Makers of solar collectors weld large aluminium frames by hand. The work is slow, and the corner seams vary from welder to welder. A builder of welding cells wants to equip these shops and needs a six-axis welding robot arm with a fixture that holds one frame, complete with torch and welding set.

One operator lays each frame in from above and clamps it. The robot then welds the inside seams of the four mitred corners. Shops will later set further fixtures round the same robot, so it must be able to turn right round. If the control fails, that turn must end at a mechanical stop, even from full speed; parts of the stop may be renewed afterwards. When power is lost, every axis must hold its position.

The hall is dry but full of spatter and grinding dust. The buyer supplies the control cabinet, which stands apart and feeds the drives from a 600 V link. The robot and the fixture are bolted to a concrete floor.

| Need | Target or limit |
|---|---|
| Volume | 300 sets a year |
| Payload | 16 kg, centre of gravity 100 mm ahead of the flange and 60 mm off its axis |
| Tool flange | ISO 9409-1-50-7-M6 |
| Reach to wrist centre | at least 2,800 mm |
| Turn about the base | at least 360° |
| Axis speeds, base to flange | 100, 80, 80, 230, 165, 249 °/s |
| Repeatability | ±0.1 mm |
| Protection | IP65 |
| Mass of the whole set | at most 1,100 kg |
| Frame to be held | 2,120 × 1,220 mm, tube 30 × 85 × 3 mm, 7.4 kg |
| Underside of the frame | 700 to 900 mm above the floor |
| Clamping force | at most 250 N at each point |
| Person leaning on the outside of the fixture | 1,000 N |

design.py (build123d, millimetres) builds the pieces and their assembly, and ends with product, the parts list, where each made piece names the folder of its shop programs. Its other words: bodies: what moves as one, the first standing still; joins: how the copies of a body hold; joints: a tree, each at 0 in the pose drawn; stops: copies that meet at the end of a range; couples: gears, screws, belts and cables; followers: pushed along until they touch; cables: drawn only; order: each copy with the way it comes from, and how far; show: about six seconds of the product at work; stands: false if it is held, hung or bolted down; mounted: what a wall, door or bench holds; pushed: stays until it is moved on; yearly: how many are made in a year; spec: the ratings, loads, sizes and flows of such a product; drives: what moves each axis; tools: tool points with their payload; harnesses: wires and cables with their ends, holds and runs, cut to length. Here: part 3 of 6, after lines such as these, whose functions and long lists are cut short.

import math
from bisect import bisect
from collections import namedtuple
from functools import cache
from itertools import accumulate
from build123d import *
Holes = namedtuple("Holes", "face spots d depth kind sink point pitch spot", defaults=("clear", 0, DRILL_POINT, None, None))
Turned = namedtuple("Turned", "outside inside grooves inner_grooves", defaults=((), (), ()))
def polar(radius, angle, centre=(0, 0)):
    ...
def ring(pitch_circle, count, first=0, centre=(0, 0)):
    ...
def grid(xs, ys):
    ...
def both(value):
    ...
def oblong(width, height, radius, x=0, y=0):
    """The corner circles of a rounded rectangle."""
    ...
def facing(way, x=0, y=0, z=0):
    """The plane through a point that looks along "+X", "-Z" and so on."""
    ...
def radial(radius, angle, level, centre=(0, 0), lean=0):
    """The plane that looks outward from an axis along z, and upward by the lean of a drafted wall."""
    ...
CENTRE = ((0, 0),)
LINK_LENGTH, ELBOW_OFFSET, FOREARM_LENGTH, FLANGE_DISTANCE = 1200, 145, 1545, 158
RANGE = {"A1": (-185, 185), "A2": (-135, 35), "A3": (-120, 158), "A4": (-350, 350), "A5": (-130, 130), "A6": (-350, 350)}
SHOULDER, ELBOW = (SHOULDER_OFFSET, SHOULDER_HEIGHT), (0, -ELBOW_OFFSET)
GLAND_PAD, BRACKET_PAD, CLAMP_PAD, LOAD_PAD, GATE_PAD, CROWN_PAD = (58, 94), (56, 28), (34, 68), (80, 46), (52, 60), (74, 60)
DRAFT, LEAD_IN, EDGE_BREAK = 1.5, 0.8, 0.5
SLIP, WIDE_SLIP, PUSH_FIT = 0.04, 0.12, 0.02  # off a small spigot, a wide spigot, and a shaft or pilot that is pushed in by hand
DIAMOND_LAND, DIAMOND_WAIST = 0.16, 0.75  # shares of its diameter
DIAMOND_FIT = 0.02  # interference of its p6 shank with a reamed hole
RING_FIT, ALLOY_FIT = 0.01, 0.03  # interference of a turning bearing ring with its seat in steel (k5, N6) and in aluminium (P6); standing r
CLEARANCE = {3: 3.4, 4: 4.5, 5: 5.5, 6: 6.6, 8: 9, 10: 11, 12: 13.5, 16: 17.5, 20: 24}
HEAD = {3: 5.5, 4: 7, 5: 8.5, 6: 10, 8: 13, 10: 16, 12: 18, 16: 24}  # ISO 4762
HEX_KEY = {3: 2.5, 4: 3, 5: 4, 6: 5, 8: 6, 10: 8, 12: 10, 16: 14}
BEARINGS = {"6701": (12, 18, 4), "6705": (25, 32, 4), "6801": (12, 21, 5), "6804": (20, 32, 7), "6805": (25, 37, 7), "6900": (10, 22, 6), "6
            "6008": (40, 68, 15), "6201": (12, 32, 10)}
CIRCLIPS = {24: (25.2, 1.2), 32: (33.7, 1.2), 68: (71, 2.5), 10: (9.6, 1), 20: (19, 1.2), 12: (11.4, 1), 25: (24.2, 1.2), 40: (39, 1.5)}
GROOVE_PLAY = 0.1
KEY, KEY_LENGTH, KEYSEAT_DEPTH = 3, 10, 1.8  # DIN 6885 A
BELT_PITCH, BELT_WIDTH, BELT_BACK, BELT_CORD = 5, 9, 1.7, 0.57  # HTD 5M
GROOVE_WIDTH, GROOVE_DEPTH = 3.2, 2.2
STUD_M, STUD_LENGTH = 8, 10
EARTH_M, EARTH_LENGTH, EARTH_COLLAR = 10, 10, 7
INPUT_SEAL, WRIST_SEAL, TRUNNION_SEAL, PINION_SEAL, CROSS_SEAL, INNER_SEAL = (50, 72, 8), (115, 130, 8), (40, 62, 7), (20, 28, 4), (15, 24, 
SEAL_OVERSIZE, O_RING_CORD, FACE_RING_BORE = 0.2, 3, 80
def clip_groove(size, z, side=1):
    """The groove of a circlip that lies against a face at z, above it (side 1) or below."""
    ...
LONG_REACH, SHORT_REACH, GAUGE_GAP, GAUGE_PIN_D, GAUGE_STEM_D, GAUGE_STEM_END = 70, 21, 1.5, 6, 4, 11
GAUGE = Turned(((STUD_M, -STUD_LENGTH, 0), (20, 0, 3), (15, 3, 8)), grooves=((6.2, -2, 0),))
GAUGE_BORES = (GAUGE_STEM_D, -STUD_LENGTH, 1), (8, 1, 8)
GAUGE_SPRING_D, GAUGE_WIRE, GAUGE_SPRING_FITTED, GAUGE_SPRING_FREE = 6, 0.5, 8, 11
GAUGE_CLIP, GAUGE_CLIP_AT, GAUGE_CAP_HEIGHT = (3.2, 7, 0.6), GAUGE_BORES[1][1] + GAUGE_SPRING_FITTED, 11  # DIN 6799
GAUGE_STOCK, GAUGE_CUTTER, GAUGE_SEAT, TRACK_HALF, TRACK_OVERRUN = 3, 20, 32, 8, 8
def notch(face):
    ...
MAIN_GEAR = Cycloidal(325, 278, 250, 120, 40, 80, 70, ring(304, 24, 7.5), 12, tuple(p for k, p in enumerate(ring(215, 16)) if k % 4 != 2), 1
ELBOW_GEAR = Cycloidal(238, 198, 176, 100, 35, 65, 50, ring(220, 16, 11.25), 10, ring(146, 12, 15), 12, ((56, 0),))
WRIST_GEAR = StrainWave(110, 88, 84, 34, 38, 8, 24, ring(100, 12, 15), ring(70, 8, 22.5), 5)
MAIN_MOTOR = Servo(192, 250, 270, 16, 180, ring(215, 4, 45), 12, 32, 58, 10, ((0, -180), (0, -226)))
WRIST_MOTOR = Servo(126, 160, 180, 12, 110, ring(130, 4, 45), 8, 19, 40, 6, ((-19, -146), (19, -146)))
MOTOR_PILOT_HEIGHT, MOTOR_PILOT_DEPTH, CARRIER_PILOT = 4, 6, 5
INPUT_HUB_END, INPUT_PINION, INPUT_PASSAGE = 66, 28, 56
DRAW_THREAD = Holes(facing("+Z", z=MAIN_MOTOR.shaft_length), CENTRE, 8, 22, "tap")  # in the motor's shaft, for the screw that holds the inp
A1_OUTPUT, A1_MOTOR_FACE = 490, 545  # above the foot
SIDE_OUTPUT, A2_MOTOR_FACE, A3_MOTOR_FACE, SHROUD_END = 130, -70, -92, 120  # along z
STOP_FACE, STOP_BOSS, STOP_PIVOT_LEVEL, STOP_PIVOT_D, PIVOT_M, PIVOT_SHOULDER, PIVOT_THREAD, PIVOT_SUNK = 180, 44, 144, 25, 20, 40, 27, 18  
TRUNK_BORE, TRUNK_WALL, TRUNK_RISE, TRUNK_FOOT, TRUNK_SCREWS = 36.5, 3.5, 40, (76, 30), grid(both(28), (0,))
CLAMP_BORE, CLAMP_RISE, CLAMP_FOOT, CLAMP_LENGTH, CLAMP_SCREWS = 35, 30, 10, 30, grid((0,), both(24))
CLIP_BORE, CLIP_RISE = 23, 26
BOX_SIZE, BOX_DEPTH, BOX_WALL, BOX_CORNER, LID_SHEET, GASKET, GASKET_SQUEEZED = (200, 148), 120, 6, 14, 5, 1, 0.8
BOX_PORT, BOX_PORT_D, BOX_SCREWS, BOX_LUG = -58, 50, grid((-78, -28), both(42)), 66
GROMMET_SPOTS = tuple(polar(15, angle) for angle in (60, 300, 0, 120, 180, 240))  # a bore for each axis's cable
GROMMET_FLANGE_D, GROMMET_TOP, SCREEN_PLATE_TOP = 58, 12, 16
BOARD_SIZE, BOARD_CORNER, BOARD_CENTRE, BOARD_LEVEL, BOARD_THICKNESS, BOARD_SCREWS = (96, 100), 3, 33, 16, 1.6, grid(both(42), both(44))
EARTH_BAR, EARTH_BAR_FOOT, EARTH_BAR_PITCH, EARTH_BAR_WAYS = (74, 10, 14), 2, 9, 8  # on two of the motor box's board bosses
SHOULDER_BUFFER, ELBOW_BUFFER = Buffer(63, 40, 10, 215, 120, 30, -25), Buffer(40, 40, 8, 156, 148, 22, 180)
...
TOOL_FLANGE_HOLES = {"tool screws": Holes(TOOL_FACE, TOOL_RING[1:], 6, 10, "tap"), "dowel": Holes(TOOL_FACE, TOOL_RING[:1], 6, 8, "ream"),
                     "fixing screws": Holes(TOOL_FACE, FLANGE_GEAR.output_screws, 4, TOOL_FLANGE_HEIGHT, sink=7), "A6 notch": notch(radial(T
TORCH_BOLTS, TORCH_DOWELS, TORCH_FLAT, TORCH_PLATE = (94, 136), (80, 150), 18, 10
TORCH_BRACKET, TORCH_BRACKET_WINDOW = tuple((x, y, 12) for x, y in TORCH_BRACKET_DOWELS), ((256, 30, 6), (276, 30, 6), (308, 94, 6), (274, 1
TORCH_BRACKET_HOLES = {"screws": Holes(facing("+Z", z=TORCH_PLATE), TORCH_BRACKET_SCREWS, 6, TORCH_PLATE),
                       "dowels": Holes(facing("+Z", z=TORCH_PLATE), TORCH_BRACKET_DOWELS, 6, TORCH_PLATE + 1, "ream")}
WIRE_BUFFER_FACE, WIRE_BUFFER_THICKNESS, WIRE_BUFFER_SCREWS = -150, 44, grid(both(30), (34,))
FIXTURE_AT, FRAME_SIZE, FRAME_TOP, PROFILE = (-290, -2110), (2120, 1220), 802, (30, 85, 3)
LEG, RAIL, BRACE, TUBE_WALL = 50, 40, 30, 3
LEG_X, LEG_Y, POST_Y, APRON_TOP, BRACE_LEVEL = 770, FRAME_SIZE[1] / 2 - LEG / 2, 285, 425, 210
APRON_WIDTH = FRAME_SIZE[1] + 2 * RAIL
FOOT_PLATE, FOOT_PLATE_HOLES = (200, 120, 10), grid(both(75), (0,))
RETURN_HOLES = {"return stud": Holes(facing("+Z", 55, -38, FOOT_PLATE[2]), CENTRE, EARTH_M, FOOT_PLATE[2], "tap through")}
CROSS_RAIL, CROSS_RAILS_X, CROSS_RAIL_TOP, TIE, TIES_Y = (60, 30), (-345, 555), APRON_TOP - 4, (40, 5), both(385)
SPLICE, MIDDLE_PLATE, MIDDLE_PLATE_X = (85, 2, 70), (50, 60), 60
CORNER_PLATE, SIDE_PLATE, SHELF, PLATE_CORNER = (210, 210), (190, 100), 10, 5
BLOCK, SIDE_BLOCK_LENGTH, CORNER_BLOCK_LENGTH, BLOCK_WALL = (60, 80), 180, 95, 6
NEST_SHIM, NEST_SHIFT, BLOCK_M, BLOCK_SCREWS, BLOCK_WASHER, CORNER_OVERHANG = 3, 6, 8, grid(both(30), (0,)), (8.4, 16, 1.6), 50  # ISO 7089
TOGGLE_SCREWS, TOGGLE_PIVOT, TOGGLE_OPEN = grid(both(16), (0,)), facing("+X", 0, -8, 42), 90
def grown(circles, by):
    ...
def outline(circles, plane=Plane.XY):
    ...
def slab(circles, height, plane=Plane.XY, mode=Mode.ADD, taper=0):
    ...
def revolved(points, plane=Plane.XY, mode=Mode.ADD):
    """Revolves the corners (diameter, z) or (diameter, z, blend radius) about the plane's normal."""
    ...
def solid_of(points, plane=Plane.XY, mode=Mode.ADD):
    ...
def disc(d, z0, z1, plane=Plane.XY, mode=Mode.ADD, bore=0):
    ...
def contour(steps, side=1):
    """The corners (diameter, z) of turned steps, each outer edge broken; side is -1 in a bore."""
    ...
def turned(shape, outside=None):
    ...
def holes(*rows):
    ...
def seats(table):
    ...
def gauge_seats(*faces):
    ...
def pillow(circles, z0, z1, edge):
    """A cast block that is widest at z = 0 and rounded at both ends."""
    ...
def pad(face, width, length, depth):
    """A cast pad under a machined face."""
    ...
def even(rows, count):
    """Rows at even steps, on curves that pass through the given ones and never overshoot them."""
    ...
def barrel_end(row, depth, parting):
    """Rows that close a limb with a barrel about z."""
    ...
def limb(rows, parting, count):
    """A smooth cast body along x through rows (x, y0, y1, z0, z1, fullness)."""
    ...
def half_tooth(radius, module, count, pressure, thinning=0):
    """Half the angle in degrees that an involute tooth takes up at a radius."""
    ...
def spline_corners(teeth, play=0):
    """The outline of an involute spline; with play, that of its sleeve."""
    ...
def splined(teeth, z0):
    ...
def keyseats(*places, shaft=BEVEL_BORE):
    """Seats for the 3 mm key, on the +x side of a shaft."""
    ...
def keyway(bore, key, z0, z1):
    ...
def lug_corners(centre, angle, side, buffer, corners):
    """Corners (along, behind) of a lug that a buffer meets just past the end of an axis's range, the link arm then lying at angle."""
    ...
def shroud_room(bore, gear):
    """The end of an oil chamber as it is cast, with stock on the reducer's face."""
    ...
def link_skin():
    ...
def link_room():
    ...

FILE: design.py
def make_link_arm():
    with BuildPart() as link:
        add(link_skin())
        add(link_room(), mode=Mode.SUBTRACT)
        seats(LINK_SEATS)
        for track in LINK_TRACKS.values():
            with BuildSketch(track.floor):
                with BuildLine(mode=Mode.PRIVATE):
                    path = CenterArc((0, 0), track.radius, track.first, track.last - track.first)
                SlotArc(path, GAUGE_CUTTER)
            extrude(amount=track.floor.origin.Z - SHROUD_END, dir=(0, 0, -1), mode=Mode.SUBTRACT)
        holes(*LINK_HOLES.values())
    return link.part


def cover_diameter(head):
    return head.opening + 2 * COVER_LAP + 2


def link_cover(end, head):
    with BuildPart() as cover:
        disc(cover_diameter(head), 0, COVER_SHEET)
        holes(Holes(facing("+Z", z=COVER_SHEET), LINK_HOLES[f"{end} cover screws"].spots, 5, COVER_SHEET))
    return cover.part


def make_shoulder_cover():
    return link_cover("shoulder", SHOULDER_HEAD)


def make_elbow_cover():
    return link_cover("elbow", ELBOW_HEAD)


# ================================================================ arm
def arm_section(top, upper, lower, half, corner):
    """Round over the shafts, square below, with a shallow keel for draft."""
    side = half - corner
    return (0, 0, top), (upper, side, corner), (lower, side, corner), (lower - side / 30, 0, corner), (lower, -side, corner), (upper, -side, corner)


ARM_MOUTH = arm_section(*ARM_ROWS[0][1:])


def arm_body(wall):
    loft([outline(grown(arm_section(*row[1:]), -wall), facing("+X", row[0])) for row in even(ARM_ROWS, 14)])


def elbow_stop():
    """One block takes the elbow's buffers at both ends of the range, and carries the gauge"""
    across, along = polar(1, 180 - (RANGE["A3"][1] - RANGE["A3"][0]) / 2)
    tip = (A3_GAUGE_RADIUS + GAUGE_DRAFT - LUG_CORNER - along * (ELBOW_BUFFER.lug + ELBOW_BUFFER.height + LUG_CORNER)) / across
    return [corner for angle, side in zip(RANGE["A3"], (-1, 1)) for corner in lug_corners(ELBOW, angle, side, ELBOW_BUFFER, ((LUG_ROOT, 0), (tip, 0)))]


@cache
def arm_skin():
    axis = facing("+Z", *ELBOW)
    with BuildPart() as arm:
        arm_body(0)
        solid_of([(ELBOW_D - 8, -ELBOW_WIDTH / 2, ELBOW_EDGE), (ELBOW_D, 0), (ELBOW_D - 8, ELBOW_WIDTH / 2, ELBOW_EDGE)], axis)
        solid_of([(ELBOW_HUB - 4, A3_MOTOR_FACE), (ELBOW_HUB + 6, 0), (ELBOW_HUB, SHROUD_END)], axis)
        add(pillow(ELBOW_KEEL, *both(ELBOW_KEEL_WIDTH / 2), 8))
        solid_of([(140, -75), (JOINT_FLANGE_D, -26, 12), (JOINT_FLANGE_D, 0)], ARM_NOSE)
        add(pillow(elbow_stop(), -20, ELBOW_STOP_TOP, 3))
        slab(HATCH, 14, HATCH_FACE.offset(-14))
        solid_of([(SIDE_PORT_D + 22, -34), (SIDE_PORT_D + 16, 0)], SIDE_PORT)
        pad(ARM_BRACKET_FACE, *BRACKET_PAD, 16)
        pad(ARM_LOAD_FACE, *LOAD_PAD, 14)
        pad(ARM_CLAMP_FACE, *CLAMP_PAD, 32)
    return arm.part


@cache
def arm_room():
    """Belt case, shaft tunnel and the hollow round the elbow's hub"""
    axis = facing("+Z", *ELBOW)
    inner, half = ELBOW_D - 2 * ARM_WALL - 6, ELBOW_WIDTH / 2 - ARM_WALL
    round_motor, round_gear = ARM_SEATS["motor clearance"].d + 2 * ARM_WALL, ELBOW_HUB + 6
    with BuildPart() as room:
        arm_body(ARM_WALL)
        solid_of([(inner, -half, ELBOW_EDGE - ARM_WALL), (inner, half, ELBOW_EDGE - ARM_WALL)], axis)
        solid_of([(round_motor, -110), (round_motor, A3_MOTOR_FACE + ARM_WALL), (244, A3_MOTOR_FACE + ARM_WALL), (244, -54), (146, -48), (146, -2),
                  (248, GEAR_SEAT_FOOT), (round_gear, GEAR_SEAT_FOOT), (round_gear, 110)], axis, Mode.SUBTRACT)
        slab(elbow_stop(), SHROUD_END, facing("+Z", z=GEAR_SEAT_FOOT), Mode.SUBTRACT)  # the stop's root, down to the reducer's seat
        disc(OIL_WAY_TUBE, 60, 200, facing("-Y", OIL_WAY_X, -ELBOW_OFFSET), Mode.SUBTRACT)
        disc(OIL_WAY_TUBE, 60 - ELBOW_D / 2, 0, ARM_FILLER, Mode.SUBTRACT)
        slab(oblong(160, 300, 8, 32), BULKHEAD + 3, facing("+X", REAR_BULKHEAD - 3), Mode.SUBTRACT)
        disc(240, -BULKHEAD - 4, 0, ARM_NOSE, Mode.SUBTRACT)
        slab(grown(ARM_MOUTH, 10), ARM_RIM + 4, facing("+X", ARM_REAR - 1), Mode.SUBTRACT)
        slab(grown(ARM_MOUTH, -ARM_RIM), ARM_RIM + 3, facing("+X", ARM_REAR))
        disc(54, ARM_REAR, ARM_FRONT, facing("+X"))
        slab(HATCH_WINDOW, 24, HATCH_FACE.offset(-24))
    return room.part


@cache
def arm_oil_chamber():
    with BuildPart() as chamber:
        solid_of([(120, A3_MOTOR_FACE + 26, 8), (120, 6), (188, 27), *shroud_room(188, ELBOW_GEAR)], facing("+Z", *ELBOW))
    return chamber.part


REAR_CIRCLIP = (CIRCLIPS[68][0], BEARINGS["6008"][2] - REAR_BEARING_DEPTH, BEARINGS["6008"][2] - REAR_BEARING_DEPTH + CIRCLIPS[68][1] + 0.15)


def make_arm_housing():
    with BuildPart() as arm:
        add(arm_skin())
        add([arm_room(), arm_oil_chamber()], mode=Mode.SUBTRACT)
        seats(ARM_SEATS)
        gauge_seats(A3_GAUGE)
        disc(*REAR_CIRCLIP, ARM_BEARING, Mode.SUBTRACT)
        holes(*ARM_HOLES.values())
    return arm.part


def make_belt_hatch():
    with BuildPart() as hatch:
        slab(HATCH, COVER_SHEET)
        holes(Holes(facing("+Z", z=COVER_SHEET), HATCH_SCREWS, 5, COVER_SHEET))
    return hatch.part


def make_motor_plate():
    with BuildPart() as plate:
        slab(ARM_MOUTH, PLATE_BOSS)
        with Locations((PLATE_STEP, 0, PLATE_THICKNESS)):
            Box(300, 300, PLATE_BOSS, align=(Align.MAX, Align.CENTER, Align.MIN), mode=Mode.SUBTRACT)
        seats(PLATE_SEATS)
        holes(*PLATE_HOLES.values())
    return plate.part


EXTENSION_SPIGOT = ((JOINT_SPIGOT - 2 * LEAD_IN, -6), (JOINT_SPIGOT - WIDE_SLIP, LEAD_IN - 6), (JOINT_SPIGOT - WIDE_SLIP, 0))


def make_arm_extension():
    with BuildPart() as extension:
        revolved([*EXTENSION_SPIGOT, *EXTENSION_PROFILE, *EXTENSION_ROOM[::-1]])
        chamfer([rim for rim in extension.edges().filter_by(GeomType.CIRCLE) if round(2 * rim.radius) in (JOINT_FLANGE_D, WRIST_D)], EDGE_BREAK)
        seats(EXTENSION_SEATS)
        holes(*EXTENSION_HOLES.values())
    return extension.part

# ================================================================ wrist drive train
def pulley_diameter(teeth):
    return round(teeth * BELT_PITCH / math.pi - 2 * BELT_CORD, 2)


def pulley_blank(pulley):
    """Teeth from z = 0, then the flange, then the hub."""
    d, hub_from = pulley_diameter(pulley.teeth), PULLEY_FACE + PULLEY_FLANGE
    hub = ((pulley.hub, hub_from, hub_from + pulley.hub_length),) if pulley.hub else ()
    lip = ((pulley.lip, 0, PULLEY_LIP),) if pulley.lip else ()
    return Turned(((d, 0, PULLEY_FACE), (round(d) + 2 * PULLEY_RIM, PULLEY_FACE, hub_from), *hub), (*lip, (pulley.bore, PULLEY_LIP * len(lip), hub_from + pulley.hub_length)))


def pulley_key(pulley):
    return WRIST_MOTOR.key if pulley.bore == WRIST_MOTOR.shaft else KEY


def pulley_set_screws(pulley):
    level = PULLEY_FACE + PULLEY_FLANGE + max(pulley.hub_length - 14, pulley.hub_length / 2)
    return {f"set screw at {a}": Holes(radial(pulley.hub / 2, a, level), CENTRE, SET_SCREW_M, (pulley.hub - pulley.bore) / 2 + 1, "tap through") for a in (90, 180) if pulley.hub}


def toothed_pulley(pulley):
    with BuildPart() as wheel:
        turned(pulley_blank(pulley))
        with BuildSketch(), PolarLocations(pulley_diameter(pulley.teeth) / 2, pulley.teeth):
            SlotOverall(2 * GROOVE_DEPTH, GROOVE_WIDTH)
        extrude(amount=PULLEY_FACE, mode=Mode.SUBTRACT)
        keyway(pulley.bore, pulley_key(pulley), 0, pulley_blank(pulley).inside[-1][2])
        if pulley.hub:
            holes(*pulley_set_screws(pulley).values())
    return wheel.part


def make_a4_motor_pulley():
    return toothed_pulley(A4_MOTOR_PULLEY)


def make_a5_motor_pulley():
    return toothed_pulley(A5_MOTOR_PULLEY)


def make_a4_shaft_pulley():
    return toothed_pulley(A4_SHAFT_PULLEY)


def make_a5_shaft_pulley():
    return toothed_pulley(A5_SHAFT_PULLEY)


def make_wrist_pulley():
    return toothed_pulley(WRIST_PULLEY)


def shaft_length(shaft):
    return FOREARM_LENGTH + shaft.spline_end - SLEEVE_GAP - shaft.rear


def tube_seats(shaft):
    """Diameter and depth of the seat in a tube's rear end for the bearing of the next shaft."""
    return [(BEARINGS[size][1] - RING_FIT, BEARINGS[size][2]) for (size, x), *_ in SHAFT_BEARINGS.values() if x == shaft.rear]


def ring_grooves(shaft):
    return [clip_groove(shaft.d, x - shaft.rear, side) for x, side in SHAFT_RINGS[shaft]]


def drive_shaft(shaft):
    with BuildPart() as tube:
        disc(shaft.d - SLIP, 0, shaft_length(shaft), bore=shaft.bore)
        for d, z0, z1 in ring_grooves(shaft):
            disc(2 * d, z0, z1, mode=Mode.SUBTRACT, bore=d)
        for d, depth in tube_seats(shaft):
            drill = round(d) - SEAT_STOCK
            revolved([(0, 0), (d, 0), (d, depth), (drill, depth), (0, depth + 0.3 * drill)], mode=Mode.SUBTRACT)
            keyseats(TUBE_KEY_AT, shaft=shaft.d)
    return tube.part


def make_a4_drive_tube():
    return drive_shaft(A4_SHAFT)


def make_a5_drive_tube():
    return drive_shaft(A5_SHAFT)


def make_a6_drive_rod():
    return drive_shaft(A6_SHAFT)


def sleeve_blank(shaft):
    """The socket for the tube lies below z = 0, the spline above."""
    root = round(shaft.spline.module * (shaft.spline.count - 2.5), 1)
    return Turned(((shaft.sleeve, -SLEEVE_SOCKET, shaft.spline.width),), ((shaft.d, -SLEEVE_SOCKET, 0), (root, 0, shaft.spline.width)))


def splined_sleeve(shaft):
    with BuildPart() as sleeve:
        turned(sleeve_blank(shaft))
        with BuildSketch():
            Polygon(*spline_corners(shaft.spline, SPLINE_PLAY), align=None)
        extrude(amount=shaft.spline.width, mode=Mode.SUBTRACT)
    return sleeve.part


def make_a4_sleeve():
    return splined_sleeve(A4_SHAFT)


def make_a5_sleeve():
    return splined_sleeve(A5_SHAFT)


def make_a6_sleeve():
    return splined_sleeve(A6_SHAFT)


def cone_distance(teeth):
    return teeth.module * teeth.count / math.sqrt(2)


def on_cone(teeth, share, height):
    """(radius, z) of a point that stands a height off the 45 degree pitch cone at the heel, taken toward the apex at the origin."""
    return share * (cone_distance(teeth) + height) / math.sqrt(2), share * (cone_distance(teeth) - height) / math.sqrt(2)


def bevel_blank(teeth, hub=BEVEL_HUB):
    """The corners (diameter, z) of a mitre gear's blank from its flat toe to the back of its hub."""
    (heel_r, heel_z), front = on_cone(teeth, 1, BEVEL_ADDENDUM * teeth.module), BEVEL_TOE[teeth]
    back_r, back_z = on_cone(teeth, 1, -2 * teeth.module)
    return [(2 * heel_r * front / heel_z, front), (2 * heel_r, heel_z), (2 * back_r, back_z), (hub, back_z), (hub, BEVEL_BACK - EDGE_BREAK), (hub - 2 * EDGE_BREAK, BEVEL_BACK)]


def bevel_flank(teeth):
    """(half width, height) of a tooth gap at the heel: at the root, on the pitch cone and over the tip."""
    cone, count = cone_distance(teeth), teeth.count * math.sqrt(2)
    radii = (cone - BEVEL_DEDENDUM * teeth.module, cone, cone + 1.1 * teeth.module)
    points = [polar(r, 180 / count - half_tooth(r, teeth.module, count, 20, BEVEL_BACKLASH)) for r in radii]
    return [(y, x - cone) for x, y in points]


def bevel_teeth(teeth, hub=BEVEL_HUB):
    """A mitre gear with a gap on +x."""
    solid_of(bevel_blank(teeth, hub))
    with BuildPart() as gap:
        for share in (0.55, 1.1):
            radius, z = on_cone(teeth, share, 0)
            flank = [(share * w, share * h) for w, h in bevel_flank(teeth)]
            other = [(-w, h) for w, h in flank]
            with BuildSketch(Plane((radius, 0, z), x_dir=(0, -1, 0), z_dir=(1, 0, 1))):
                with BuildLine():
                    ThreePointArc(*flank)
                    ThreePointArc(*other)
                    Line(flank[0], other[0])
                    Line(flank[2], other[2])
                make_face()
        loft(ruled=True)
    with PolarLocations(0, teeth.count):
        add(gap.part, mode=Mode.SUBTRACT)


def mitre_gear(teeth):
    with BuildPart() as gear:
        bevel_teeth(teeth)
        solid_of(contour(((BEVEL_BORE, BEVEL_TOE[teeth], BEVEL_BACK),), -1), mode=Mode.SUBTRACT)
        keyway(BEVEL_BORE, KEY, 0, BEVEL_BACK)
    return gear.part


def make_a5_bevel_gear():
    return mitre_gear(BIG_BEVEL)


def make_a6_bevel_gear():
    return mitre_gear(SMALL_BEVEL)


def pinion_mouth(steps):
    return contour((*steps, (PINION_BORE, HEAD_SEAL_END, PINION_END)), -1)[:-2]


def make_a5_pinion_shaft():
    with BuildPart() as shaft:
        solid_of([PINION_SHANK.outside[0][:2], *contour(PINION_SHANK.outside)[2:]])
        for d, z0, z1 in PINION_SHANK.grooves:
            disc(2 * d, z0, z1, mode=Mode.SUBTRACT, bore=d)
        splined(A5_SHAFT.spline, PINION_END - A5_SHAFT.spline.width)
        bevel_teeth(BIG_BEVEL, PINION_HUB)
        disc(PINION_BORE, 0, PINION_END, mode=Mode.SUBTRACT)
        solid_of(pinion_mouth(PINION_SEATS), mode=Mode.SUBTRACT)
    return shaft.part


def inner_shaft_corners(steps):
    """From the spline's end, over the seal's cone, along the steps."""
    return [*contour(((INNER_SPLINE_D, INNER_END, INNER_SHANK_FROM),))[:2], (INNER_SPLINE_D, INNER_SHANK_FROM), steps[0][:2], *contour(steps)[2:]]


def make_a6_inner_shaft():
    with BuildPart() as shaft:
        turned(INNER_SHAFT, inner_shaft_corners(INNER_SHAFT.outside))
        splined(A6_SHAFT.spline, INNER_END)
        keyseats(GEAR_KEY_AT)
    return shaft.part


def make_cross_shaft():
    with BuildPart() as shaft:
        turned(CROSS_SHAFT)
        keyseats(GEAR_KEY_AT, PULLEY_KEY_AT)
    return shaft.part


def make_a5_input_shaft():
    with BuildPart() as shaft:
        turned(STUB_SHAFT)
        keyseats(GEAR_KEY_AT, PULLEY_KEY_AT)
    return shaft.part


def make_a6_input_shaft():
    with BuildPart() as shaft:
        turned(FLANGE_SHAFT)
        keyseats(GEAR_KEY_AT, WAVE_KEY_AT)
    return shaft.part


def make_bearing_cartridge():
    with BuildPart() as cartridge:
        turned(CARTRIDGE)
    return cartridge.part


def make_cartridge_shim():
    bore, outside, thickness = CARTRIDGE_SHIM
    with BuildPart() as shim:
        disc(outside, 0, thickness, bore=bore)
    return shim.part


def make_trunnion():
    with BuildPart() as trunnion:
        turned(TRUNNION)
        holes(*TRUNNION_HOLES.values())
    return trunnion.part


def make_input_carrier():
    with BuildPart() as carrier:
        turned(INPUT_CARRIER)
        holes(*INPUT_CARRIER_HOLES.values())
    return carrier.part


# ================================================================ wrist
def make_wrist_housing():
    with BuildPart() as housing:
        revolved([*HOUSING_OUTSIDE, *contour(HOUSING_INSIDE, -1)[::-1]])
        seats(HOUSING_SEATS)
        holes(*HOUSING_HOLES.values())
    return housing.part


@cache
def fork_body():
    rows = [(x, -high, high, -wide, wide, fullness) for x, high, wide, fullness in FORK_ROWS]
    with BuildPart() as body:
        add(limb([*rows[:-1], *barrel_end(rows[-1], -FORK_BOSS, 0)[::-1]], 0, 28))
        solid_of([(FORK_JOURNAL_D, -FORK_JOURNAL - 2), (FORK_JOURNAL_D, -LEAD_IN), (FORK_JOURNAL_D - 2 * LEAD_IN, 0)], FORK_BACK)
        for face in FORK_PLUGS.values():
            solid_of([(26, -8), (22, 0)], face)
        solid_of([(16, -24), (10, 0)], A5_NOTCH)
        for way, side in (("+Z", 1), ("-Z", -1)):
            slab(grown(COVER_OUTLINE, 1), COVER_FACE - 50, facing(way, z=side * 50), taper=DRAFT)
    return body.part


@cache
def fork_gap():
    """The room between the cheeks in which the swing housing turns."""
    limit = RANGE["A5"][1]
    flank = polar(NOSE_ROOM - 6, limit + 90, polar(170, limit))
    with BuildPart() as gap:
        slab(((100, flank[1], 6), (*flank, 6), ((6 - NOSE_ROOM) / math.sin(math.radians(limit)), 0, 6), (flank[0], -flank[1], 6), (100, -flank[1], 6)), 2 * FORK_GAP, facing("+Z", z=-FORK_GAP))
        disc(SWING_D + 6, *both(FORK_GAP))
        for face in THROAT_FLANKS:
            slab(CUSHION_RECESS, WRIST_CUSHION[2], face.offset(-WRIST_CUSHION_SUNK), taper=-2 * DRAFT)
        disc(FORK_PAD_D, -FORK_GAP, A5_OUTPUT, mode=Mode.SUBTRACT)
        disc(FORK_PAD_D + 6, FORK_FAR_PAD, FORK_GAP, mode=Mode.SUBTRACT)
    return gap.part


@cache
def fork_chamber():
    with BuildPart() as chamber:  # for the two bevel pairs
        solid_of([(FORK_CHAMBER, FORK_REAR), (FORK_CHAMBER, CROSS_AXIS + 33, 18)], facing("+X"))
        disc(*BEVEL_ROOM, facing("+Z", CROSS_AXIS))
        for face in THROAT_FLANKS:
            split(bisect_by=face.offset(-THROAT_WALL), keep=Keep.BOTTOM)
    return chamber.part


def make_wrist_fork():
    with BuildPart() as fork:
        add(fork_body())
        add([fork_gap(), fork_chamber()], mode=Mode.SUBTRACT)
        for way, side in (("+Z", 1), ("-Z", -1)):
            slab(BELT_POCKET, COVER_FACE - POCKET_FLOOR, facing(way, z=side * POCKET_FLOOR), Mode.SUBTRACT)
            disc(*CROSS_CIRCLIP, facing(way, CROSS_AXIS), Mode.SUBTRACT)
        seats(FORK_SEATS)
        holes(*FORK_HOLES.values())
    return fork.part


def make_wrist_cushion():
    """A strip of 95 Shore A."""
    with BuildPart() as cushion:
        Box(*WRIST_CUSHION, align=(Align.CENTER, Align.CENTER, Align.MIN))
    return cushion.part


def seal_sleeve_corners(stock=0):
    """The corners (diameter, z) of the outside and of the bore, from the lead-in onward."""
    d, bore = WRIST_SEAL[0] + stock, FORK_JOURNAL_D - SLEEVE_FIT - stock
    return [(d - 2 * SLEEVE_CONE[0], 0), (d, SLEEVE_CONE[1]), (d, FORK_JOURNAL)], [(bore, 0), (bore, FORK_JOURNAL)]


def make_seal_sleeve():
    outside, bore = seal_sleeve_corners()
    with BuildPart() as sleeve:
        revolved([*outside, *bore[::-1]])
    return sleeve.part


def make_fork_cover():
    with BuildPart() as cover:
        slab(COVER_OUTLINE, FORK_COVER - 3)
        solid_of([(COVER_BOSS, 0), (COVER_BOSS, FORK_COVER - COVER_CHAMFER), (COVER_BOSS - 2 * COVER_CHAMFER, FORK_COVER)])
        holes(*FORK_COVER_HOLES.values())
    return cover.part


def make_fork_gasket():
    with BuildPart() as gasket:
        slab(COVER_OUTLINE, GASKET)
        slab(BELT_POCKET, GASKET, mode=Mode.SUBTRACT)
        holes(Holes(facing("+Z", z=GASKET), COVER_SCREWS, 4, GASKET))
    return gasket.part


@cache
def swing_skin():
    with BuildPart() as swing:
        solid_of([(SWING_D - 3, SWING_NEAR), (SWING_D, 0), (SWING_D - 3, SWING_FAR, 8)])
        disc(NOSE_D, 0, SWING_NOSE.origin.X, facing("+X"))
        pad(HOLDER_PAD_FACE, *HOLDER_PAD, 6)
    return swing.part


@cache
def swing_rooms():
    with BuildPart() as rooms:
        solid_of([(SWING_ROOM, SWING_NEAR), (SWING_ROOM, SUPPORT_BEARING - 4, 6), (56, SUPPORT_BEARING - 4), (56, SWING_FAR)])
        solid_of([(NOSE_CORE, 62, 1), (NOSE_CORE, SWING_NOSE.origin.X)], facing("+X"))
    return rooms.part


def make_swing_housing():
    with BuildPart() as swing:
        add(swing_skin())
        add(swing_rooms(), mode=Mode.SUBTRACT)
        seats(SWING_SEATS)
        disc(*NOSE_CIRCLIP, facing("+X"), Mode.SUBTRACT)
        holes(*SWING_HOLES.values())
    return swing.part


def make_tool_flange():
    with BuildPart() as flange:
        turned(TOOL_FLANGE)
        seats(TOOL_FLANGE_SEATS)
        holes(*TOOL_FLANGE_HOLES.values())
    return flange.part


def make_gauge_cartridge():
    with BuildPart() as gauge:
        turned(GAUGE)
        for bore in GAUGE_BORES:
            disc(*bore, mode=Mode.SUBTRACT)
    return gauge.part


def gauge_pin(reach):
    """The corners (diameter, z) of a probe pin, from its point to the end of its stem."""
    body, stem = GAUGE_PIN_D - SLIP, GAUGE_STEM_D - SLIP
    return [(1, -reach), (body, 2.5 - reach), (body, -STUD_LENGTH), (stem, -STUD_LENGTH), (stem, GAUGE_STEM_END - 0.3), (stem - 0.6, GAUGE_STEM_END)]


GAUGE_GROOVE = (GAUGE_CLIP[0], GAUGE_CLIP_AT - GROOVE_PLAY, GAUGE_CLIP_AT + GAUGE_CLIP[2])


def probe_pin(reach):
    with BuildPart() as pin:
        solid_of(gauge_pin(reach))
        disc(GAUGE_PIN_D, *GAUGE_GROOVE[1:], mode=Mode.SUBTRACT, bore=GAUGE_GROOVE[0])
    return pin.part


def make_long_gauge_pin():
    return probe_pin(LONG_REACH)


def make_short_gauge_pin():
    return probe_pin(SHORT_REACH)


def make_gauge_spring():
    with BuildPart() as spring:
        disc(GAUGE_SPRING_D, 0, GAUGE_SPRING_FITTED, bore=GAUGE_SPRING_D - 2 * GAUGE_WIRE)
    return spring.part


def make_gauge_holder():
    (width, height), (rear, front) = HOLDER_BAR, HOLDER_ENDS
    with BuildPart() as holder:
        slab(oblong(front - rear, width, 0, (rear + front) / 2), HOLDER_FOOT, HOLDER_SEAT)
        slab(oblong(STUD_LENGTH, width, 0, A5_GAUGE.origin.X - STUD_LENGTH / 2), height, HOLDER_SEAT)
        holes(*HOLDER_HOLES.values())
    return holder.part


# ================================================================ brackets
# An angle's foot lies on z = 0; its upright stands at y = back, and has its holes at (x, height).
Angle = namedtuple("Angle", "left right toe back height foot_holes upright_holes tapped")
COLUMN_CLAMP_AT, COLUMN_CLAMP_TILT, ARM_CLAMP_AT, ARM_CLAMP_TILT = (0, 170), 5, (-72, 42), 65
COLUMN_ANGLE = Angle(-30, 30, -14, 22, 208, BRACKET_SCREWS, tuple(polar(y, COLUMN_CLAMP_TILT + 90, COLUMN_CLAMP_AT) for _, y in CLAMP_SCREWS), True)
ARM_ANGLE = Angle(-106, 30, -14, 22, 66, BRACKET_SCREWS, tuple(polar(y, ARM_CLAMP_TILT + 90, ARM_CLAMP_AT) for _, y in CLAMP_SCREWS), True)
BUFFER_ANGLE = Angle(-42, 42, -26, -WIRE_BUFFER_FACE, 48, LOAD_SCREWS, WIRE_BUFFER_SCREWS, False)


def foot_holes(angle):
    return Holes(facing("+Z", z=BRACKET_SHEET), angle.foot_holes, 6, BRACKET_SHEET)


def upright_holes(angle):
    if angle.tapped:
        return Holes(facing("+Y", y=angle.back), tuple((x, -z) for x, z in angle.upright_holes), 6, BRACKET_SHEET, "tap through")
    return Holes(facing("-Y", y=angle.back - BRACKET_SHEET), angle.upright_holes, 6, BRACKET_SHEET)


def bent_angle(angle):
    inner = angle.back - BRACKET_SHEET
    with BuildPart() as bracket:
        with BuildSketch(Plane.YZ.offset(angle.left)) as side:
            Polygon((angle.toe, 0), (angle.back, 0), (angle.back, angle.height), (inner, angle.height), (inner, BRACKET_SHEET), (angle.toe, BRACKET_SHEET), align=None)
            fillet(side.vertices().sort_by_distance((inner, BRACKET_SHEET, 0))[0], BRACKET_BEND)
            fillet(side.vertices().sort_by_distance((angle.back, 0, 0))[0], BRACKET_BEND + BRACKET_SHEET)
        extrude(amount=angle.right - angle.left)
        holes(foot_holes(angle), upright_holes(angle))
    return bracket.part


def make_column_bracket():
    return bent_angle(COLUMN_ANGLE)


def make_arm_bracket():
    return bent_angle(ARM_ANGLE)


def make_buffer_bracket():
    return bent_angle(BUFFER_ANGLE)


def make_torch_bracket():
    with BuildPart() as bracket:
        slab(TORCH_BRACKET, TORCH_PLATE)
        slab(TORCH_BRACKET_WINDOW, TORCH_PLATE, mode=Mode.SUBTRACT)
        holes(*TORCH_BRACKET_HOLES.values())
    return bracket.part


# ================================================================ fixture; each tube lies along x about its middle
Tube = namedtuple("Tube", "width height wall length mitred", defaults=(False,))
LEG_TUBE = Tube(LEG, LEG, TUBE_WALL, FRAME_TOP - RAIL - FOOT_PLATE[2])
LONG_RAIL = Tube(RAIL, RAIL, TUBE_WALL, FRAME_SIZE[0], True)
TOP_END_RAIL = Tube(RAIL, RAIL, TUBE_WALL, FRAME_SIZE[1], True)
APRON_END_RAIL = Tube(RAIL, RAIL, TUBE_WALL, APRON_WIDTH, True)
POST_TUBE = Tube(RAIL, RAIL, TUBE_WALL, FRAME_TOP - RAIL - APRON_TOP)
LONG_BRACE = Tube(BRACE, BRACE, TUBE_WALL, 2 * LEG_X - LEG)
END_BRACE = Tube(BRACE, BRACE, TUBE_WALL, 2 * LEG_Y - LEG)
CROSS_TUBE = Tube(*CROSS_RAIL, TUBE_WALL, FRAME_SIZE[1])
SIDE_BLOCK, CORNER_BLOCK = Tube(*BLOCK, BLOCK_WALL, SIDE_BLOCK_LENGTH), Tube(*BLOCK, BLOCK_WALL, CORNER_BLOCK_LENGTH)
STIFFENER = Tube(BRACE, BRACE, TUBE_WALL, 2 * TIES_Y[1] + TIE[0])
TIE_SCREWS = grid(both((CROSS_RAILS_X[1] - CROSS_RAILS_X[0]) / 2), (0,))
TIE_LENGTH = 2 * TIE_SCREWS[1][0] + TIE[0]
TIE_HOLES = {"screws": Holes(facing("+Z", z=TIE[1] / 2), TIE_SCREWS, 6, TIE[1])}
CROSS_RAIL_HOLES = {"tie screws": Holes(facing("+Z", z=CROSS_RAIL[1] / 2), grid(TIES_Y, (0,)), 6, TUBE_WALL, "tap through")}
BLOCK_HOLES = {"clamp screws": Holes(facing("+Z", z=BLOCK[1] / 2), TOGGLE_SCREWS, 6, BLOCK_WALL, "tap through"),
               "block screws": Holes(facing("-Z", z=-BLOCK[1] / 2), BLOCK_SCREWS, BLOCK_M, BLOCK_WALL, "tap through")}
CORNER_BLOCK_HOLES = {**BLOCK_HOLES, "end holes": Holes(facing("-Y", CORNER_BLOCK_LENGTH / 2 - 14, -BLOCK[0] / 2), grid((0,), both(20)), 8, BLOCK[0])}


def square_tube(tube, table=None):
    with BuildPart() as piece:
        with BuildSketch(Plane.YZ):
            RectangleRounded(tube.width, tube.height, tube.wall + 1)
            RectangleRounded(tube.width - 2 * tube.wall, tube.height - 2 * tube.wall, 1, mode=Mode.SUBTRACT)
        extrude(amount=tube.length / 2, both=True)
        if tube.mitred:  # the short side is +y
            for side in both(1):
                split(bisect_by=Plane((side * (tube.length - tube.width) / 2, 0, 0), z_dir=(-side, -1, 0)))
        if table:
            holes(*table.values())
    return piece.part


def make_leg():
    return square_tube(LEG_TUBE)


def make_long_rail():
    return square_tube(LONG_RAIL)


def make_top_end_rail():
    return square_tube(TOP_END_RAIL)


def make_apron_end_rail():
    return square_tube(APRON_END_RAIL)


def make_post():
    return square_tube(POST_TUBE)


def make_long_brace():
    return square_tube(LONG_BRACE)


def make_end_brace():
    return square_tube(END_BRACE)


def make_cross_rail():
    return square_tube(CROSS_TUBE, CROSS_RAIL_HOLES)


def make_rail_stiffener():
    return square_tube(STIFFENER)


def make_side_block():
    return square_tube(SIDE_BLOCK, BLOCK_HOLES)


def make_corner_block():
    return square_tube(CORNER_BLOCK, CORNER_BLOCK_HOLES)


def make_tie_bar():
    with BuildPart() as bar:
        Box(TIE_LENGTH, *TIE)
        holes(*TIE_HOLES.values())
    return bar.part


def make_foot_plate():
    with BuildPart() as plate:
        slab(oblong(*FOOT_PLATE[:2], PLATE_CORNER), FOOT_PLATE[2])
        holes(Holes(facing("+Z", z=FOOT_PLATE[2]), FOOT_PLATE_HOLES, 12, FOOT_PLATE[2]), *RETURN_HOLES.values())
    return plate.part

# Plates and shims have their origin under the middle of their block, with the work toward +y.
SIDE_PLATE_OUTLINE = oblong(*SIDE_PLATE, PLATE_CORNER, 0, (SIDE_PLATE[1] - BLOCK[0]) / 2 - NEST_SHIFT)
CORNER_PLATE_OUTLINE = oblong(*CORNER_PLATE, PLATE_CORNER, CORNER_OVERHANG, BLOCK[0] / 2 - RAIL)
BLOCK_SLOTS = [[(x, y, CLEARANCE[BLOCK_M] / 2) for y in both(NEST_SHIFT)] for x, _ in BLOCK_SCREWS]


def slotted_plate(shape):
    with BuildPart() as plate:
        slab(shape, SHELF)
        for slot in BLOCK_SLOTS:
            slab(slot, SHELF, mode=Mode.SUBTRACT)
    return plate.part


def make_corner_plate():
    return slotted_plate(CORNER_PLATE_OUTLINE)


def make_side_plate():
    return slotted_plate(SIDE_PLATE_OUTLINE)


def shim_outline(block):
    return oblong(block.length, BLOCK[0] + PROFILE[0], PLATE_CORNER, 0, PROFILE[0] / 2)


def nest_shim(block):
    """Lies under a block and reaches on under the work."""
    with BuildPart() as shim:
        slab(shim_outline(block), NEST_SHIM)
        holes(Holes(facing("+Z", z=NEST_SHIM), BLOCK_SCREWS, BLOCK_M, NEST_SHIM))
    return shim.part


def make_side_shim():
    return nest_shim(SIDE_BLOCK)


def make_corner_shim():
    return nest_shim(CORNER_BLOCK)


def make_middle_plate():
    with BuildPart() as plate:
        slab(oblong(*MIDDLE_PLATE, PLATE_CORNER), SHELF)
    return plate.part


# ================================================================ standard parts
def hex_socket(across, top, depth):
    with BuildSketch(Plane.XY.offset(top)) as socket:
        RegularPolygon(across / 2, 6, major_radius=False)
    extrude(socket.sketch, -depth, mode=Mode.SUBTRACT)


@cache
def make_cap_screw(m, length):
    with BuildPart() as screw:
        solid_of([(0.8 * m, -length), (m, 0.1 * m - length), (m, 0), (HEAD[m], 0), (HEAD[m], 0.9 * m), (HEAD[m] - 0.2 * m, m)])
        hex_socket(HEX_KEY[m], m, 0.55 * m)
    return screw.part


@cache
def make_button_screw(m, length):
    head = min(1.9 * m, 10.5)
    with BuildPart() as screw:
        solid_of([(0.8 * m, -length), (m, 0.1 * m - length), (m, 0), (head, 0), (head, 0.1 * m), (0.8 * head, 0.35 * m), (0.85 * m, 0.55 * m)])
        hex_socket(0.62 * m, 0.55 * m, 0.35 * m)
    return screw.part


def make_set_screw(m, length):
    with BuildPart() as screw:
        solid_of([(0.7 * m, -length), (m, 0.15 * m - length), (m, 0)])
        hex_socket(m / 2, 0, length / 2)
    return screw.part


@cache
def make_pin(d, length):
    with BuildPart() as pin:
        turned(Turned(((d, 0, length),)))
    return pin.part


@cache
def make_diamond_pin(d, length):
    """The shank below z = 0 is pressed in; the head is relieved to two lands, on y."""
    shank, head, land, waist = d + DIAMOND_FIT, d - SLIP, DIAMOND_LAND * d, DIAMOND_WAIST * d
    apex = math.sqrt(head ** 2 - land ** 2) / 2 * waist / (waist - land)
    with BuildPart() as pin:
        solid_of([(shank - 2 * EDGE_BREAK, -length / 2), (shank, EDGE_BREAK - length / 2), (shank, 0), (head, 0), (head, length / 2 - EDGE_BREAK), (head - 2 * EDGE_BREAK, length / 2)])
        with BuildSketch():
            Circle(d)
            Polygon((waist / 2, 0), (0, apex), (-waist / 2, 0), (0, -apex), align=None, mode=Mode.SUBTRACT)
        extrude(amount=length / 2, mode=Mode.SUBTRACT)
    return pin.part


def raceway(name, play):
    bore, outside, width = BEARINGS[name]
    land = bore + 0.32 * (outside - bore) + play
    return [(land, 0), (land, 0.3 * width - play / 2), (land + 0.25 * width, width / 2), (land, 0.7 * width + play / 2), (land, width)]


@cache
def make_inner_ring(name):
    bore, _, width = BEARINGS[name]
    with BuildPart() as inner:
        revolved([(bore + 0.6, 0), *raceway(name, 0), (bore + 0.6, width), (bore, width - 0.3), (bore, 0.3)])
    return inner.part


@cache
def make_outer_ring(name):
    """With the balls and the two seals, which stand back from its faces."""
    bore, outside, width = BEARINGS[name]
    land, ((lip, _), *track, _) = bore + 0.68 * (outside - bore), raceway(name, 0.08)
    with BuildPart() as outer:
        revolved([(outside - 0.6, 0), (land, 0), (land, 0.3), (lip, 0.3), *track, (lip, width - 0.3), (land, width - 0.3), (land, width), (outside - 0.6, width), (outside, width - 0.3), (outside, 0.3)])
    return outer.part


def make_tyre(name, tube):
    _, outside, width = BEARINGS[name]
    with BuildPart() as tyre:
        revolved([(outside, 0), *contour(((tube.bore + TYRE_SQUEEZE, 0, width),)), (outside, width)])
    return tyre.part


def make_circlip(size):
    groove, thickness = CIRCLIPS[size]
    with BuildPart() as clip:
        if groove > size:
            disc(groove, 0, thickness, bore=0.86 * size)
        else:
            disc(1.05 * size + 2, 0, thickness, bore=groove)
        Box(size, size / 5, 3 * thickness, align=(Align.MIN, Align.CENTER, Align.CENTER), mode=Mode.SUBTRACT)
    return clip.part


def make_gauge_clip():
    groove, outside, thickness = GAUGE_CLIP
    with BuildPart() as clip:
        disc(outside, 0, thickness, bore=groove)
        Box(outside, 0.85 * groove, 3 * thickness, align=(Align.MIN, Align.CENTER, Align.CENTER), mode=Mode.SUBTRACT)
    return clip.part


def make_gauge_cap():
    d, z, _ = GAUGE.outside[-1]
    with BuildPart() as cap:
        solid_of([(d + 2.4, z), (d + 2.4, z + GAUGE_CAP_HEIGHT, 1.5)])
        disc(d - SEAL_OVERSIZE, z, z + GAUGE_CAP_HEIGHT - 1.2, mode=Mode.SUBTRACT)
    return cap.part


def make_port_plug():
    with BuildPart() as plug:
        solid_of([(SIDE_PORT_D - 1, -8), (SIDE_PORT_D + 1.4, -6), (SIDE_PORT_D + 1.4, 0), (SIDE_PORT_D + 12, 0), (SIDE_PORT_D + 12, 3, 2)])
        disc(SIDE_PORT_D - 5, -8, 0, mode=Mode.SUBTRACT)
    return plug.part


def make_lip_seal(shaft, outside, width):
    """The oil is on the side of -z."""
    wall = min(2, (outside - shaft) / 7.5)
    with BuildPart() as seal:
        revolved([(shaft + wall, 0), (outside + SEAL_OVERSIZE, 0), (outside + SEAL_OVERSIZE, -width), (outside - 2 * wall, -width), (outside - 2 * wall, -wall), (shaft + 2.5 * wall, -wall),
                  (shaft + 2.5 * wall, wall / 2 - width), (shaft, wall / 2 - width), (shaft, 1.5 * wall - width)])
    return seal.part


def make_wrist_seal():
    shaft = WRIST_SEAL[0]
    with BuildPart() as seal:
        add(make_lip_seal(*WRIST_SEAL))
        revolved([(shaft, 0), (shaft + 4, 0), (shaft + 4, -1.5), (shaft, -0.5)])  # dust lip
    return seal.part


def make_o_ring(bore):
    with BuildPart() as o_ring:
        Torus((bore + O_RING_CORD) / 2, O_RING_CORD / 2)
    return o_ring.part


def make_key():
    with BuildPart() as key:
        with BuildSketch(facing("+X", BEVEL_BORE / 2 - KEYSEAT_DEPTH)):
            SlotOverall(KEY_LENGTH, KEY, rotation=90)
        extrude(amount=KEY)
    return key.part


def make_buffer(size):
    with BuildPart() as buffer:
        solid_of([(size.m, -STUD_LENGTH), (size.m, 0), (size.d, 0), (size.d, size.height, 4)])
    return buffer.part


def make_pivot_screw():
    with BuildPart() as screw:
        solid_of([(PIVOT_M, -PIVOT_THREAD), (PIVOT_M, 0), (STOP_PIVOT_D - SLIP, 0), (STOP_PIVOT_D - SLIP, PIVOT_SHOULDER), (36, PIVOT_SHOULDER), (36, PIVOT_SHOULDER + 16)])
        hex_socket(12, PIVOT_SHOULDER + 16, 8)
    return screw.part


def make_washer(bore, outside, thickness):
    with BuildPart() as washer:
        disc(outside, 0, thickness, bore=bore)
    return washer.part


def make_earth_stud():
    """With its toothed collar and its nut."""
    with BuildPart() as earth:
        solid_of([(EARTH_M, -EARTH_LENGTH), (EARTH_M, 0), (24, 0), (24, EARTH_COLLAR), (EARTH_M, EARTH_COLLAR), (EARTH_M, 18)])
        with BuildSketch(Plane.XY.offset(EARTH_COLLAR)):
            RegularPolygon(8, 6, major_radius=False)
        extrude(amount=8)
    return earth.part


def make_belt(teeth, span, *rollers):
    wheels = (*((x, 0, pulley_diameter(teeth) / 2) for x in (0, span)), *((span + x, y, -ROLLER_D / 2 - BELT_BACK) for x, y in rollers))
    with BuildPart() as belt:  # drawn without its teeth
        slab(grown(wheels, BELT_BACK), BELT_WIDTH, facing("+Z", z=-BELT_WIDTH / 2))
        slab(wheels, BELT_WIDTH, facing("+Z", z=-BELT_WIDTH / 2), Mode.SUBTRACT)
    return belt.part


ROLLER_FROM, ROLLER_TO = (PULLEY_KEY_AT - POCKET_FLOOR + z for z in both(5.5))


def make_roller_eccentric():
    with BuildPart() as hub:
        turned(Turned(((ROLLER_HUB + 3, 0, ROLLER_FROM - 0.05), (ROLLER_HUB, ROLLER_FROM - 0.05, ROLLER_TO + 0.05), (ROLLER_HUB + 3, ROLLER_TO + 0.05, ROLLER_TO + 2))))
        top = facing("+Z", z=ROLLER_TO + 2)
        holes(Holes(top, ((ROLLER_THROW, 0),), 5, ROLLER_TO + 2, sink=ROLLER_TO + 2 - ROLLER_SCREW_SEAT), Holes(top, ((-6, 0),), 3, 5, "drill"))
    return hub.part


def make_tension_roller():
    with BuildPart() as roller:
        disc(ROLLER_D, ROLLER_FROM, ROLLER_TO, bore=ROLLER_HUB + SLIP)
    return roller.part


def make_coupling():
    step = A6_SHAFT.rear - COUPLING_FROM - 1
    with BuildPart() as coupling:
        turned(Turned(((COUPLING_D, 0, 20), (COUPLING_D - 6, 20, step), (COUPLING_D, step, COUPLING_LENGTH)), ((WRIST_MOTOR.shaft, 0, step), (A6_SHAFT.d, step, COUPLING_LENGTH))))
        keyway(WRIST_MOTOR.shaft, WRIST_MOTOR.key, 0, step)
    return coupling.part


def make_conduit_clamp():
    """A two-part clamp; the conduit runs along x."""
    with BuildPart() as clamp:
        slab(oblong(CLAMP_BORE + 28, CLAMP_RISE + CLAMP_BORE / 2 + 5, 5, 0, (CLAMP_RISE + CLAMP_BORE / 2 + 5) / 2), CLAMP_LENGTH, facing("+X", -CLAMP_LENGTH / 2))
        solid_of([(CLAMP_BORE + 5, -CLAMP_LENGTH / 2), (CLAMP_BORE, 7 - CLAMP_LENGTH / 2), (CLAMP_BORE, CLAMP_LENGTH / 2 - 7), (CLAMP_BORE + 5, CLAMP_LENGTH / 2)], facing("+X", z=CLAMP_RISE), Mode.SUBTRACT)
        holes(Holes(facing("+Z", z=2 * CLAMP_RISE), CLAMP_SCREWS, 6, 2 * CLAMP_RISE, sink=2 * CLAMP_RISE - CLAMP_FOOT))
    return clamp.part


def make_trunk_clamp():
    """A two-part saddle; the trunk runs along x, over its screws."""
    half = CLAMP_LENGTH / 2
    with BuildPart() as clamp:
        slab(oblong(*TRUNK_FOOT, 5), CLAMP_FOOT)
        slab(((0, TRUNK_RISE, TRUNK_BORE / 2 + TRUNK_WALL), (-12, 4, 2), (12, 4, 2)), CLAMP_LENGTH, facing("+X", -half))
        solid_of([(TRUNK_BORE + 3, -half), (TRUNK_BORE, 7 - half), (TRUNK_BORE, half - 7), (TRUNK_BORE + 3, half)], facing("+X", z=TRUNK_RISE), Mode.SUBTRACT)
        holes(Holes(facing("+Z", z=CLAMP_FOOT), TRUNK_SCREWS, 6, CLAMP_FOOT))
    return clamp.part


def make_conduit_gland():
    spots = COLUMN_HOLES["gland screws"].spots
    with BuildPart() as gland:
        slab(((0, 0, 29), (*spots[1], 8), (0, 0, 29), (*spots[0], 8)), CLAMP_FOOT)
        disc(56, 0, 24)
        disc(TRUNK_BORE, 0, 24, mode=Mode.SUBTRACT)
        holes(Holes(facing("+Z", z=CLAMP_FOOT), spots, 6, CLAMP_FOOT))
    return gland.part


def cable_bores(bores):
    for spot, bore in zip(GROMMET_SPOTS, bores):
        with Locations(spot):
            Hole(bore / 2)


def make_grommet(bores):
    with BuildPart() as grommet:
        turned(Turned(((BOX_PORT_D + 3, 0, BOX_WALL), (GROMMET_FLANGE_D, BOX_WALL, GROMMET_TOP))))
        cable_bores(bores)
    return grommet.part


def make_screen_plate(bores):
    """Holds the grommet in. A contact spring in each bore closes round a cable's bared braid, and four feet bond the plate to the box."""
    feet = [(x - BOX_PORT, y) for x, y in BOX_SCREWS]
    with BuildPart() as plate:  # drawn without its springs
        disc(GROMMET_FLANGE_D, GROMMET_TOP, SCREEN_PLATE_TOP)
        for foot in feet:
            slab(((0, 0, 10), (*foot, 6.5)), SCREEN_PLATE_TOP - GROMMET_TOP, facing("+Z", z=GROMMET_TOP))
            disc(12, BOX_WALL, GROMMET_TOP, facing("+Z", *foot))
        holes(Holes(facing("+Z", z=SCREEN_PLATE_TOP), feet, 6, SCREEN_PLATE_TOP))
        cable_bores(bores)
    return plate.part


EARTH_BAR_SCREWS = [(x, 0) for x, _ in BOARD_SCREWS[::2]]


def make_earth_bar():
    with BuildPart() as bar:
        slab([(*spot, EARTH_BAR[1] / 2) for spot in EARTH_BAR_SCREWS], EARTH_BAR_FOOT)
        Box(*EARTH_BAR, align=(Align.CENTER, Align.CENTER, Align.MIN))
        holes(Holes(facing("+Z", z=EARTH_BAR_FOOT), EARTH_BAR_SCREWS, 3, EARTH_BAR_FOOT))
    return bar.part


def make_cable_clip():
    with BuildPart() as clip:
        solid_of([(STUD_M, -STUD_LENGTH), (STUD_M, 0), (16, 0), (16, 4), (10, 4), (10, CLIP_RISE - CLIP_BORE / 2 - 1)])
        disc(CLIP_BORE + 8, -8, 8, facing("+X", z=CLIP_RISE), bore=CLIP_BORE)
    return clip.part


# ================================================================ cycloidal reducers: the output face is z = 0
def gear_levels(gear):
    """Where the carrier's front plate, its two cycloid discs and its rear plate end."""
    return [-round(share * gear.length) for share in (0.3, 0.47, 0.64, 0.83)]


def spigot_ring_level(gear):
    return -gear.flange_seat - 12


def make_reducer_case(gear):
    front, _, rear, _ = gear_levels(gear)
    groove, back = spigot_ring_level(gear), -gear.flange_seat - 28
    with BuildPart() as case:
        turned(Turned(((gear.spigot - SLIP, back, -gear.flange_seat), (gear.outer, -gear.flange_seat, -gear.flange_top), (gear.spigot, -gear.flange_top, -8)),
                      ((gear.boss + 0.1, back, -8),), ((gear.spigot - 4.8, groove - 2, groove + 2),), ((gear.boss + 12, front, front + 18), (gear.boss + 12, rear - 18, rear))))
        holes(Holes(facing("+Z", z=-gear.flange_top), gear.case_screws, gear.case_m, gear.flange_seat - gear.flange_top))
        if gear is MAIN_GEAR:
            holes(notch(radial(gear.spigot / 2, -A1_GAUGE_ANGLE, A1_GAUGE_LEVEL - A1_OUTPUT)))
    return case.part


def make_main_bearing(gear):
    with BuildPart() as bearing:
        disc(gear.boss + 12, 0, 18, bore=gear.boss + SLIP)
    return bearing.part


def make_reducer_carrier(gear):
    """Both plates with their pillars, the three crankshafts and their spur gears."""
    front, _, rear, back = gear_levels(gear)
    with BuildPart() as carrier:
        disc(gear.boss - SLIP, front, 0, bore=INPUT_PASSAGE)
        for pillar, crank in zip(ring(2.2 * gear.crank_radius, 3), ring(2 * gear.crank_radius, 3, 60)):
            disc(0.2 * gear.boss, rear, front, facing("+Z", *pillar))
            disc(0.14 * gear.boss, -gear.length, front, facing("+Z", *crank))
            disc(2 * gear.crank_radius - INPUT_PINION - 0.4, -gear.length, back - 3, facing("+Z", *crank))
        disc(gear.boss - SLIP, back, rear, bore=INPUT_PASSAGE)
        disc(FACE_RING_BORE + 7, -2.4, 0, mode=Mode.SUBTRACT, bore=FACE_RING_BORE - 1)
        holes(carrier_threads(gear), Holes(Plane.XY, gear.dowel, 10, 14, "drill"))
    return carrier.part


def carrier_threads(gear):
    return Holes(Plane.XY, gear.carrier_screws, gear.carrier_m, 1.75 * gear.carrier_m, "tap through")


def make_cycloid_disc(gear):
    front, middle, _, _ = gear_levels(gear)
    with BuildPart() as cycloid:
        disc(gear.boss - 1, 0.5, front - middle - 0.5, bore=INPUT_PASSAGE)
        with Locations(*ring(2.2 * gear.crank_radius, 3)):
            Hole(0.1 * gear.boss + 3)
        with Locations(*ring(2 * gear.crank_radius, 3, 60)):
            Hole(0.07 * gear.boss)
    return cycloid.part


def make_input_gear(length):
    """Slides onto the motor's keyed shaft and is held by a draw screw, its head bedded in sealant; z = 0 is the motor's face."""
    with BuildPart() as gear:
        turned(Turned(((INPUT_SEAL[0], MOTOR_PILOT_HEIGHT + 1, INPUT_HUB_END), (INPUT_PINION, INPUT_HUB_END, length))))
        disc(MAIN_MOTOR.shaft + PUSH_FIT, 0, MAIN_MOTOR.shaft_length, mode=Mode.SUBTRACT)
        keyway(MAIN_MOTOR.shaft, MAIN_MOTOR.key, 0, MAIN_MOTOR.shaft_length)
        holes(Holes(facing("+Z", z=length), CENTRE, DRAW_THREAD.d, length, sink=length - INPUT_HUB_END))
    return gear.part


# ================================================================ strain wave reducers: the output face is z = 0
def make_wave_case(gear):
    cup = 0.7 * gear.spigot + 1.6
    with BuildPart() as case:
        revolved([(gear.boss + SLIP, -gear.flange_top), (gear.outer - 1, -gear.flange_top), (gear.outer, -gear.flange_top - 0.5), (gear.outer, -gear.flange_seat), (gear.spigot - SLIP, -gear.flange_seat),
                  (gear.spigot - SLIP, -gear.length), (gear.bore, -gear.length), (gear.bore, 4 - gear.length), (cup, 4 - gear.length), (cup, -13.05),
                  (gear.boss + 4.1, -13.05), (gear.boss + 4.1, -9.45), (gear.boss + SLIP, -9.45)])
        holes(Holes(facing("+Z", z=-gear.flange_top), gear.case_screws, 4, gear.flange_seat - gear.flange_top))
        if gear is WRIST_GEAR:
            holes(notch(radial(gear.outer / 2, 90, HOUSING_WALL_AT - A4_GAUGE.origin.Z)))
    return case.part


def output_threads(gear):
    return Holes(Plane.XY, gear.output_screws, gear.output_m, 10, "tap through")


def make_wave_output(gear):
    """The crossed-roller bearing's inner ring with the flexspline."""
    cam = 0.7 * gear.spigot
    with BuildPart() as output:
        revolved([(gear.bore, 0), (gear.boss - SLIP, 0), (gear.boss - SLIP, -9.5), (gear.boss + 4, -9.5), (gear.boss + 4, -13), (cam + 1.4, -13),
                  (cam + 1.4, 5 - gear.length), (cam + 0.2, 5 - gear.length), (cam + 0.2, -13), (gear.bore, -13)])
        holes(output_threads(gear))
    return output.part


def wave_hub(gear, neck):
    return (neck, -gear.length, 4.5 - gear.length), (0.7 * gear.spigot, 4.5 - gear.length, WAVE_HUB - gear.length)


def make_a4_wave_generator():
    """A hollow shaft, which runs in the unit's own sealed bearings."""
    end, journal, shoulder = A4_OUTPUT - A4_SHAFT.spline_end, WRIST_GEAR.bore - 0.1, 8
    spline_from = end - A4_SHAFT.spline.width
    with BuildPart() as hub:
        turned(Turned((*wave_hub(WRIST_GEAR, journal), (WRIST_GEAR.bore + 6, WAVE_HUB - WRIST_GEAR.length, -13.1), (journal, -13.1, shoulder), (30, shoulder, end)),
                      ((29, -WRIST_GEAR.length, -30), (21, -30, end)), grooves=((A4_RUNOUT_D, shoulder, spline_from),)))
        splined(A4_SHAFT.spline, spline_from)
    return hub.part


def make_wave_generator(gear):
    with BuildPart() as hub:
        turned(Turned(wave_hub(gear, gear.bore - 2), ((BEVEL_BORE, -gear.length, WAVE_HUB - gear.length),)))
        keyway(BEVEL_BORE, KEY, -gear.length, 0)
    return hub.part


# ================================================================ servo motors: the flange's face is z = 0, the shaft points up
def motor_bays(motor):
    """(diameter, from, to) of the rooms for resolver, brake and stator."""
    return [(round(d * motor.side), -round(a * motor.length), -round(b * motor.length)) for d, a, b in ((0.36, 0.98, 0.9), (0.66, 0.82, 0.68), (0.8, 0.66, 0.12))]


def sunk_head(face, d):
    """A socket head that lies flush in its counterbore."""
    disc(d + 1.5, -2, 0, face, Mode.SUBTRACT, bore=d)
    with BuildSketch(face) as socket:
        RegularPolygon(0.3 * d, 6)
    extrude(socket.sketch, -2, mode=Mode.SUBTRACT)
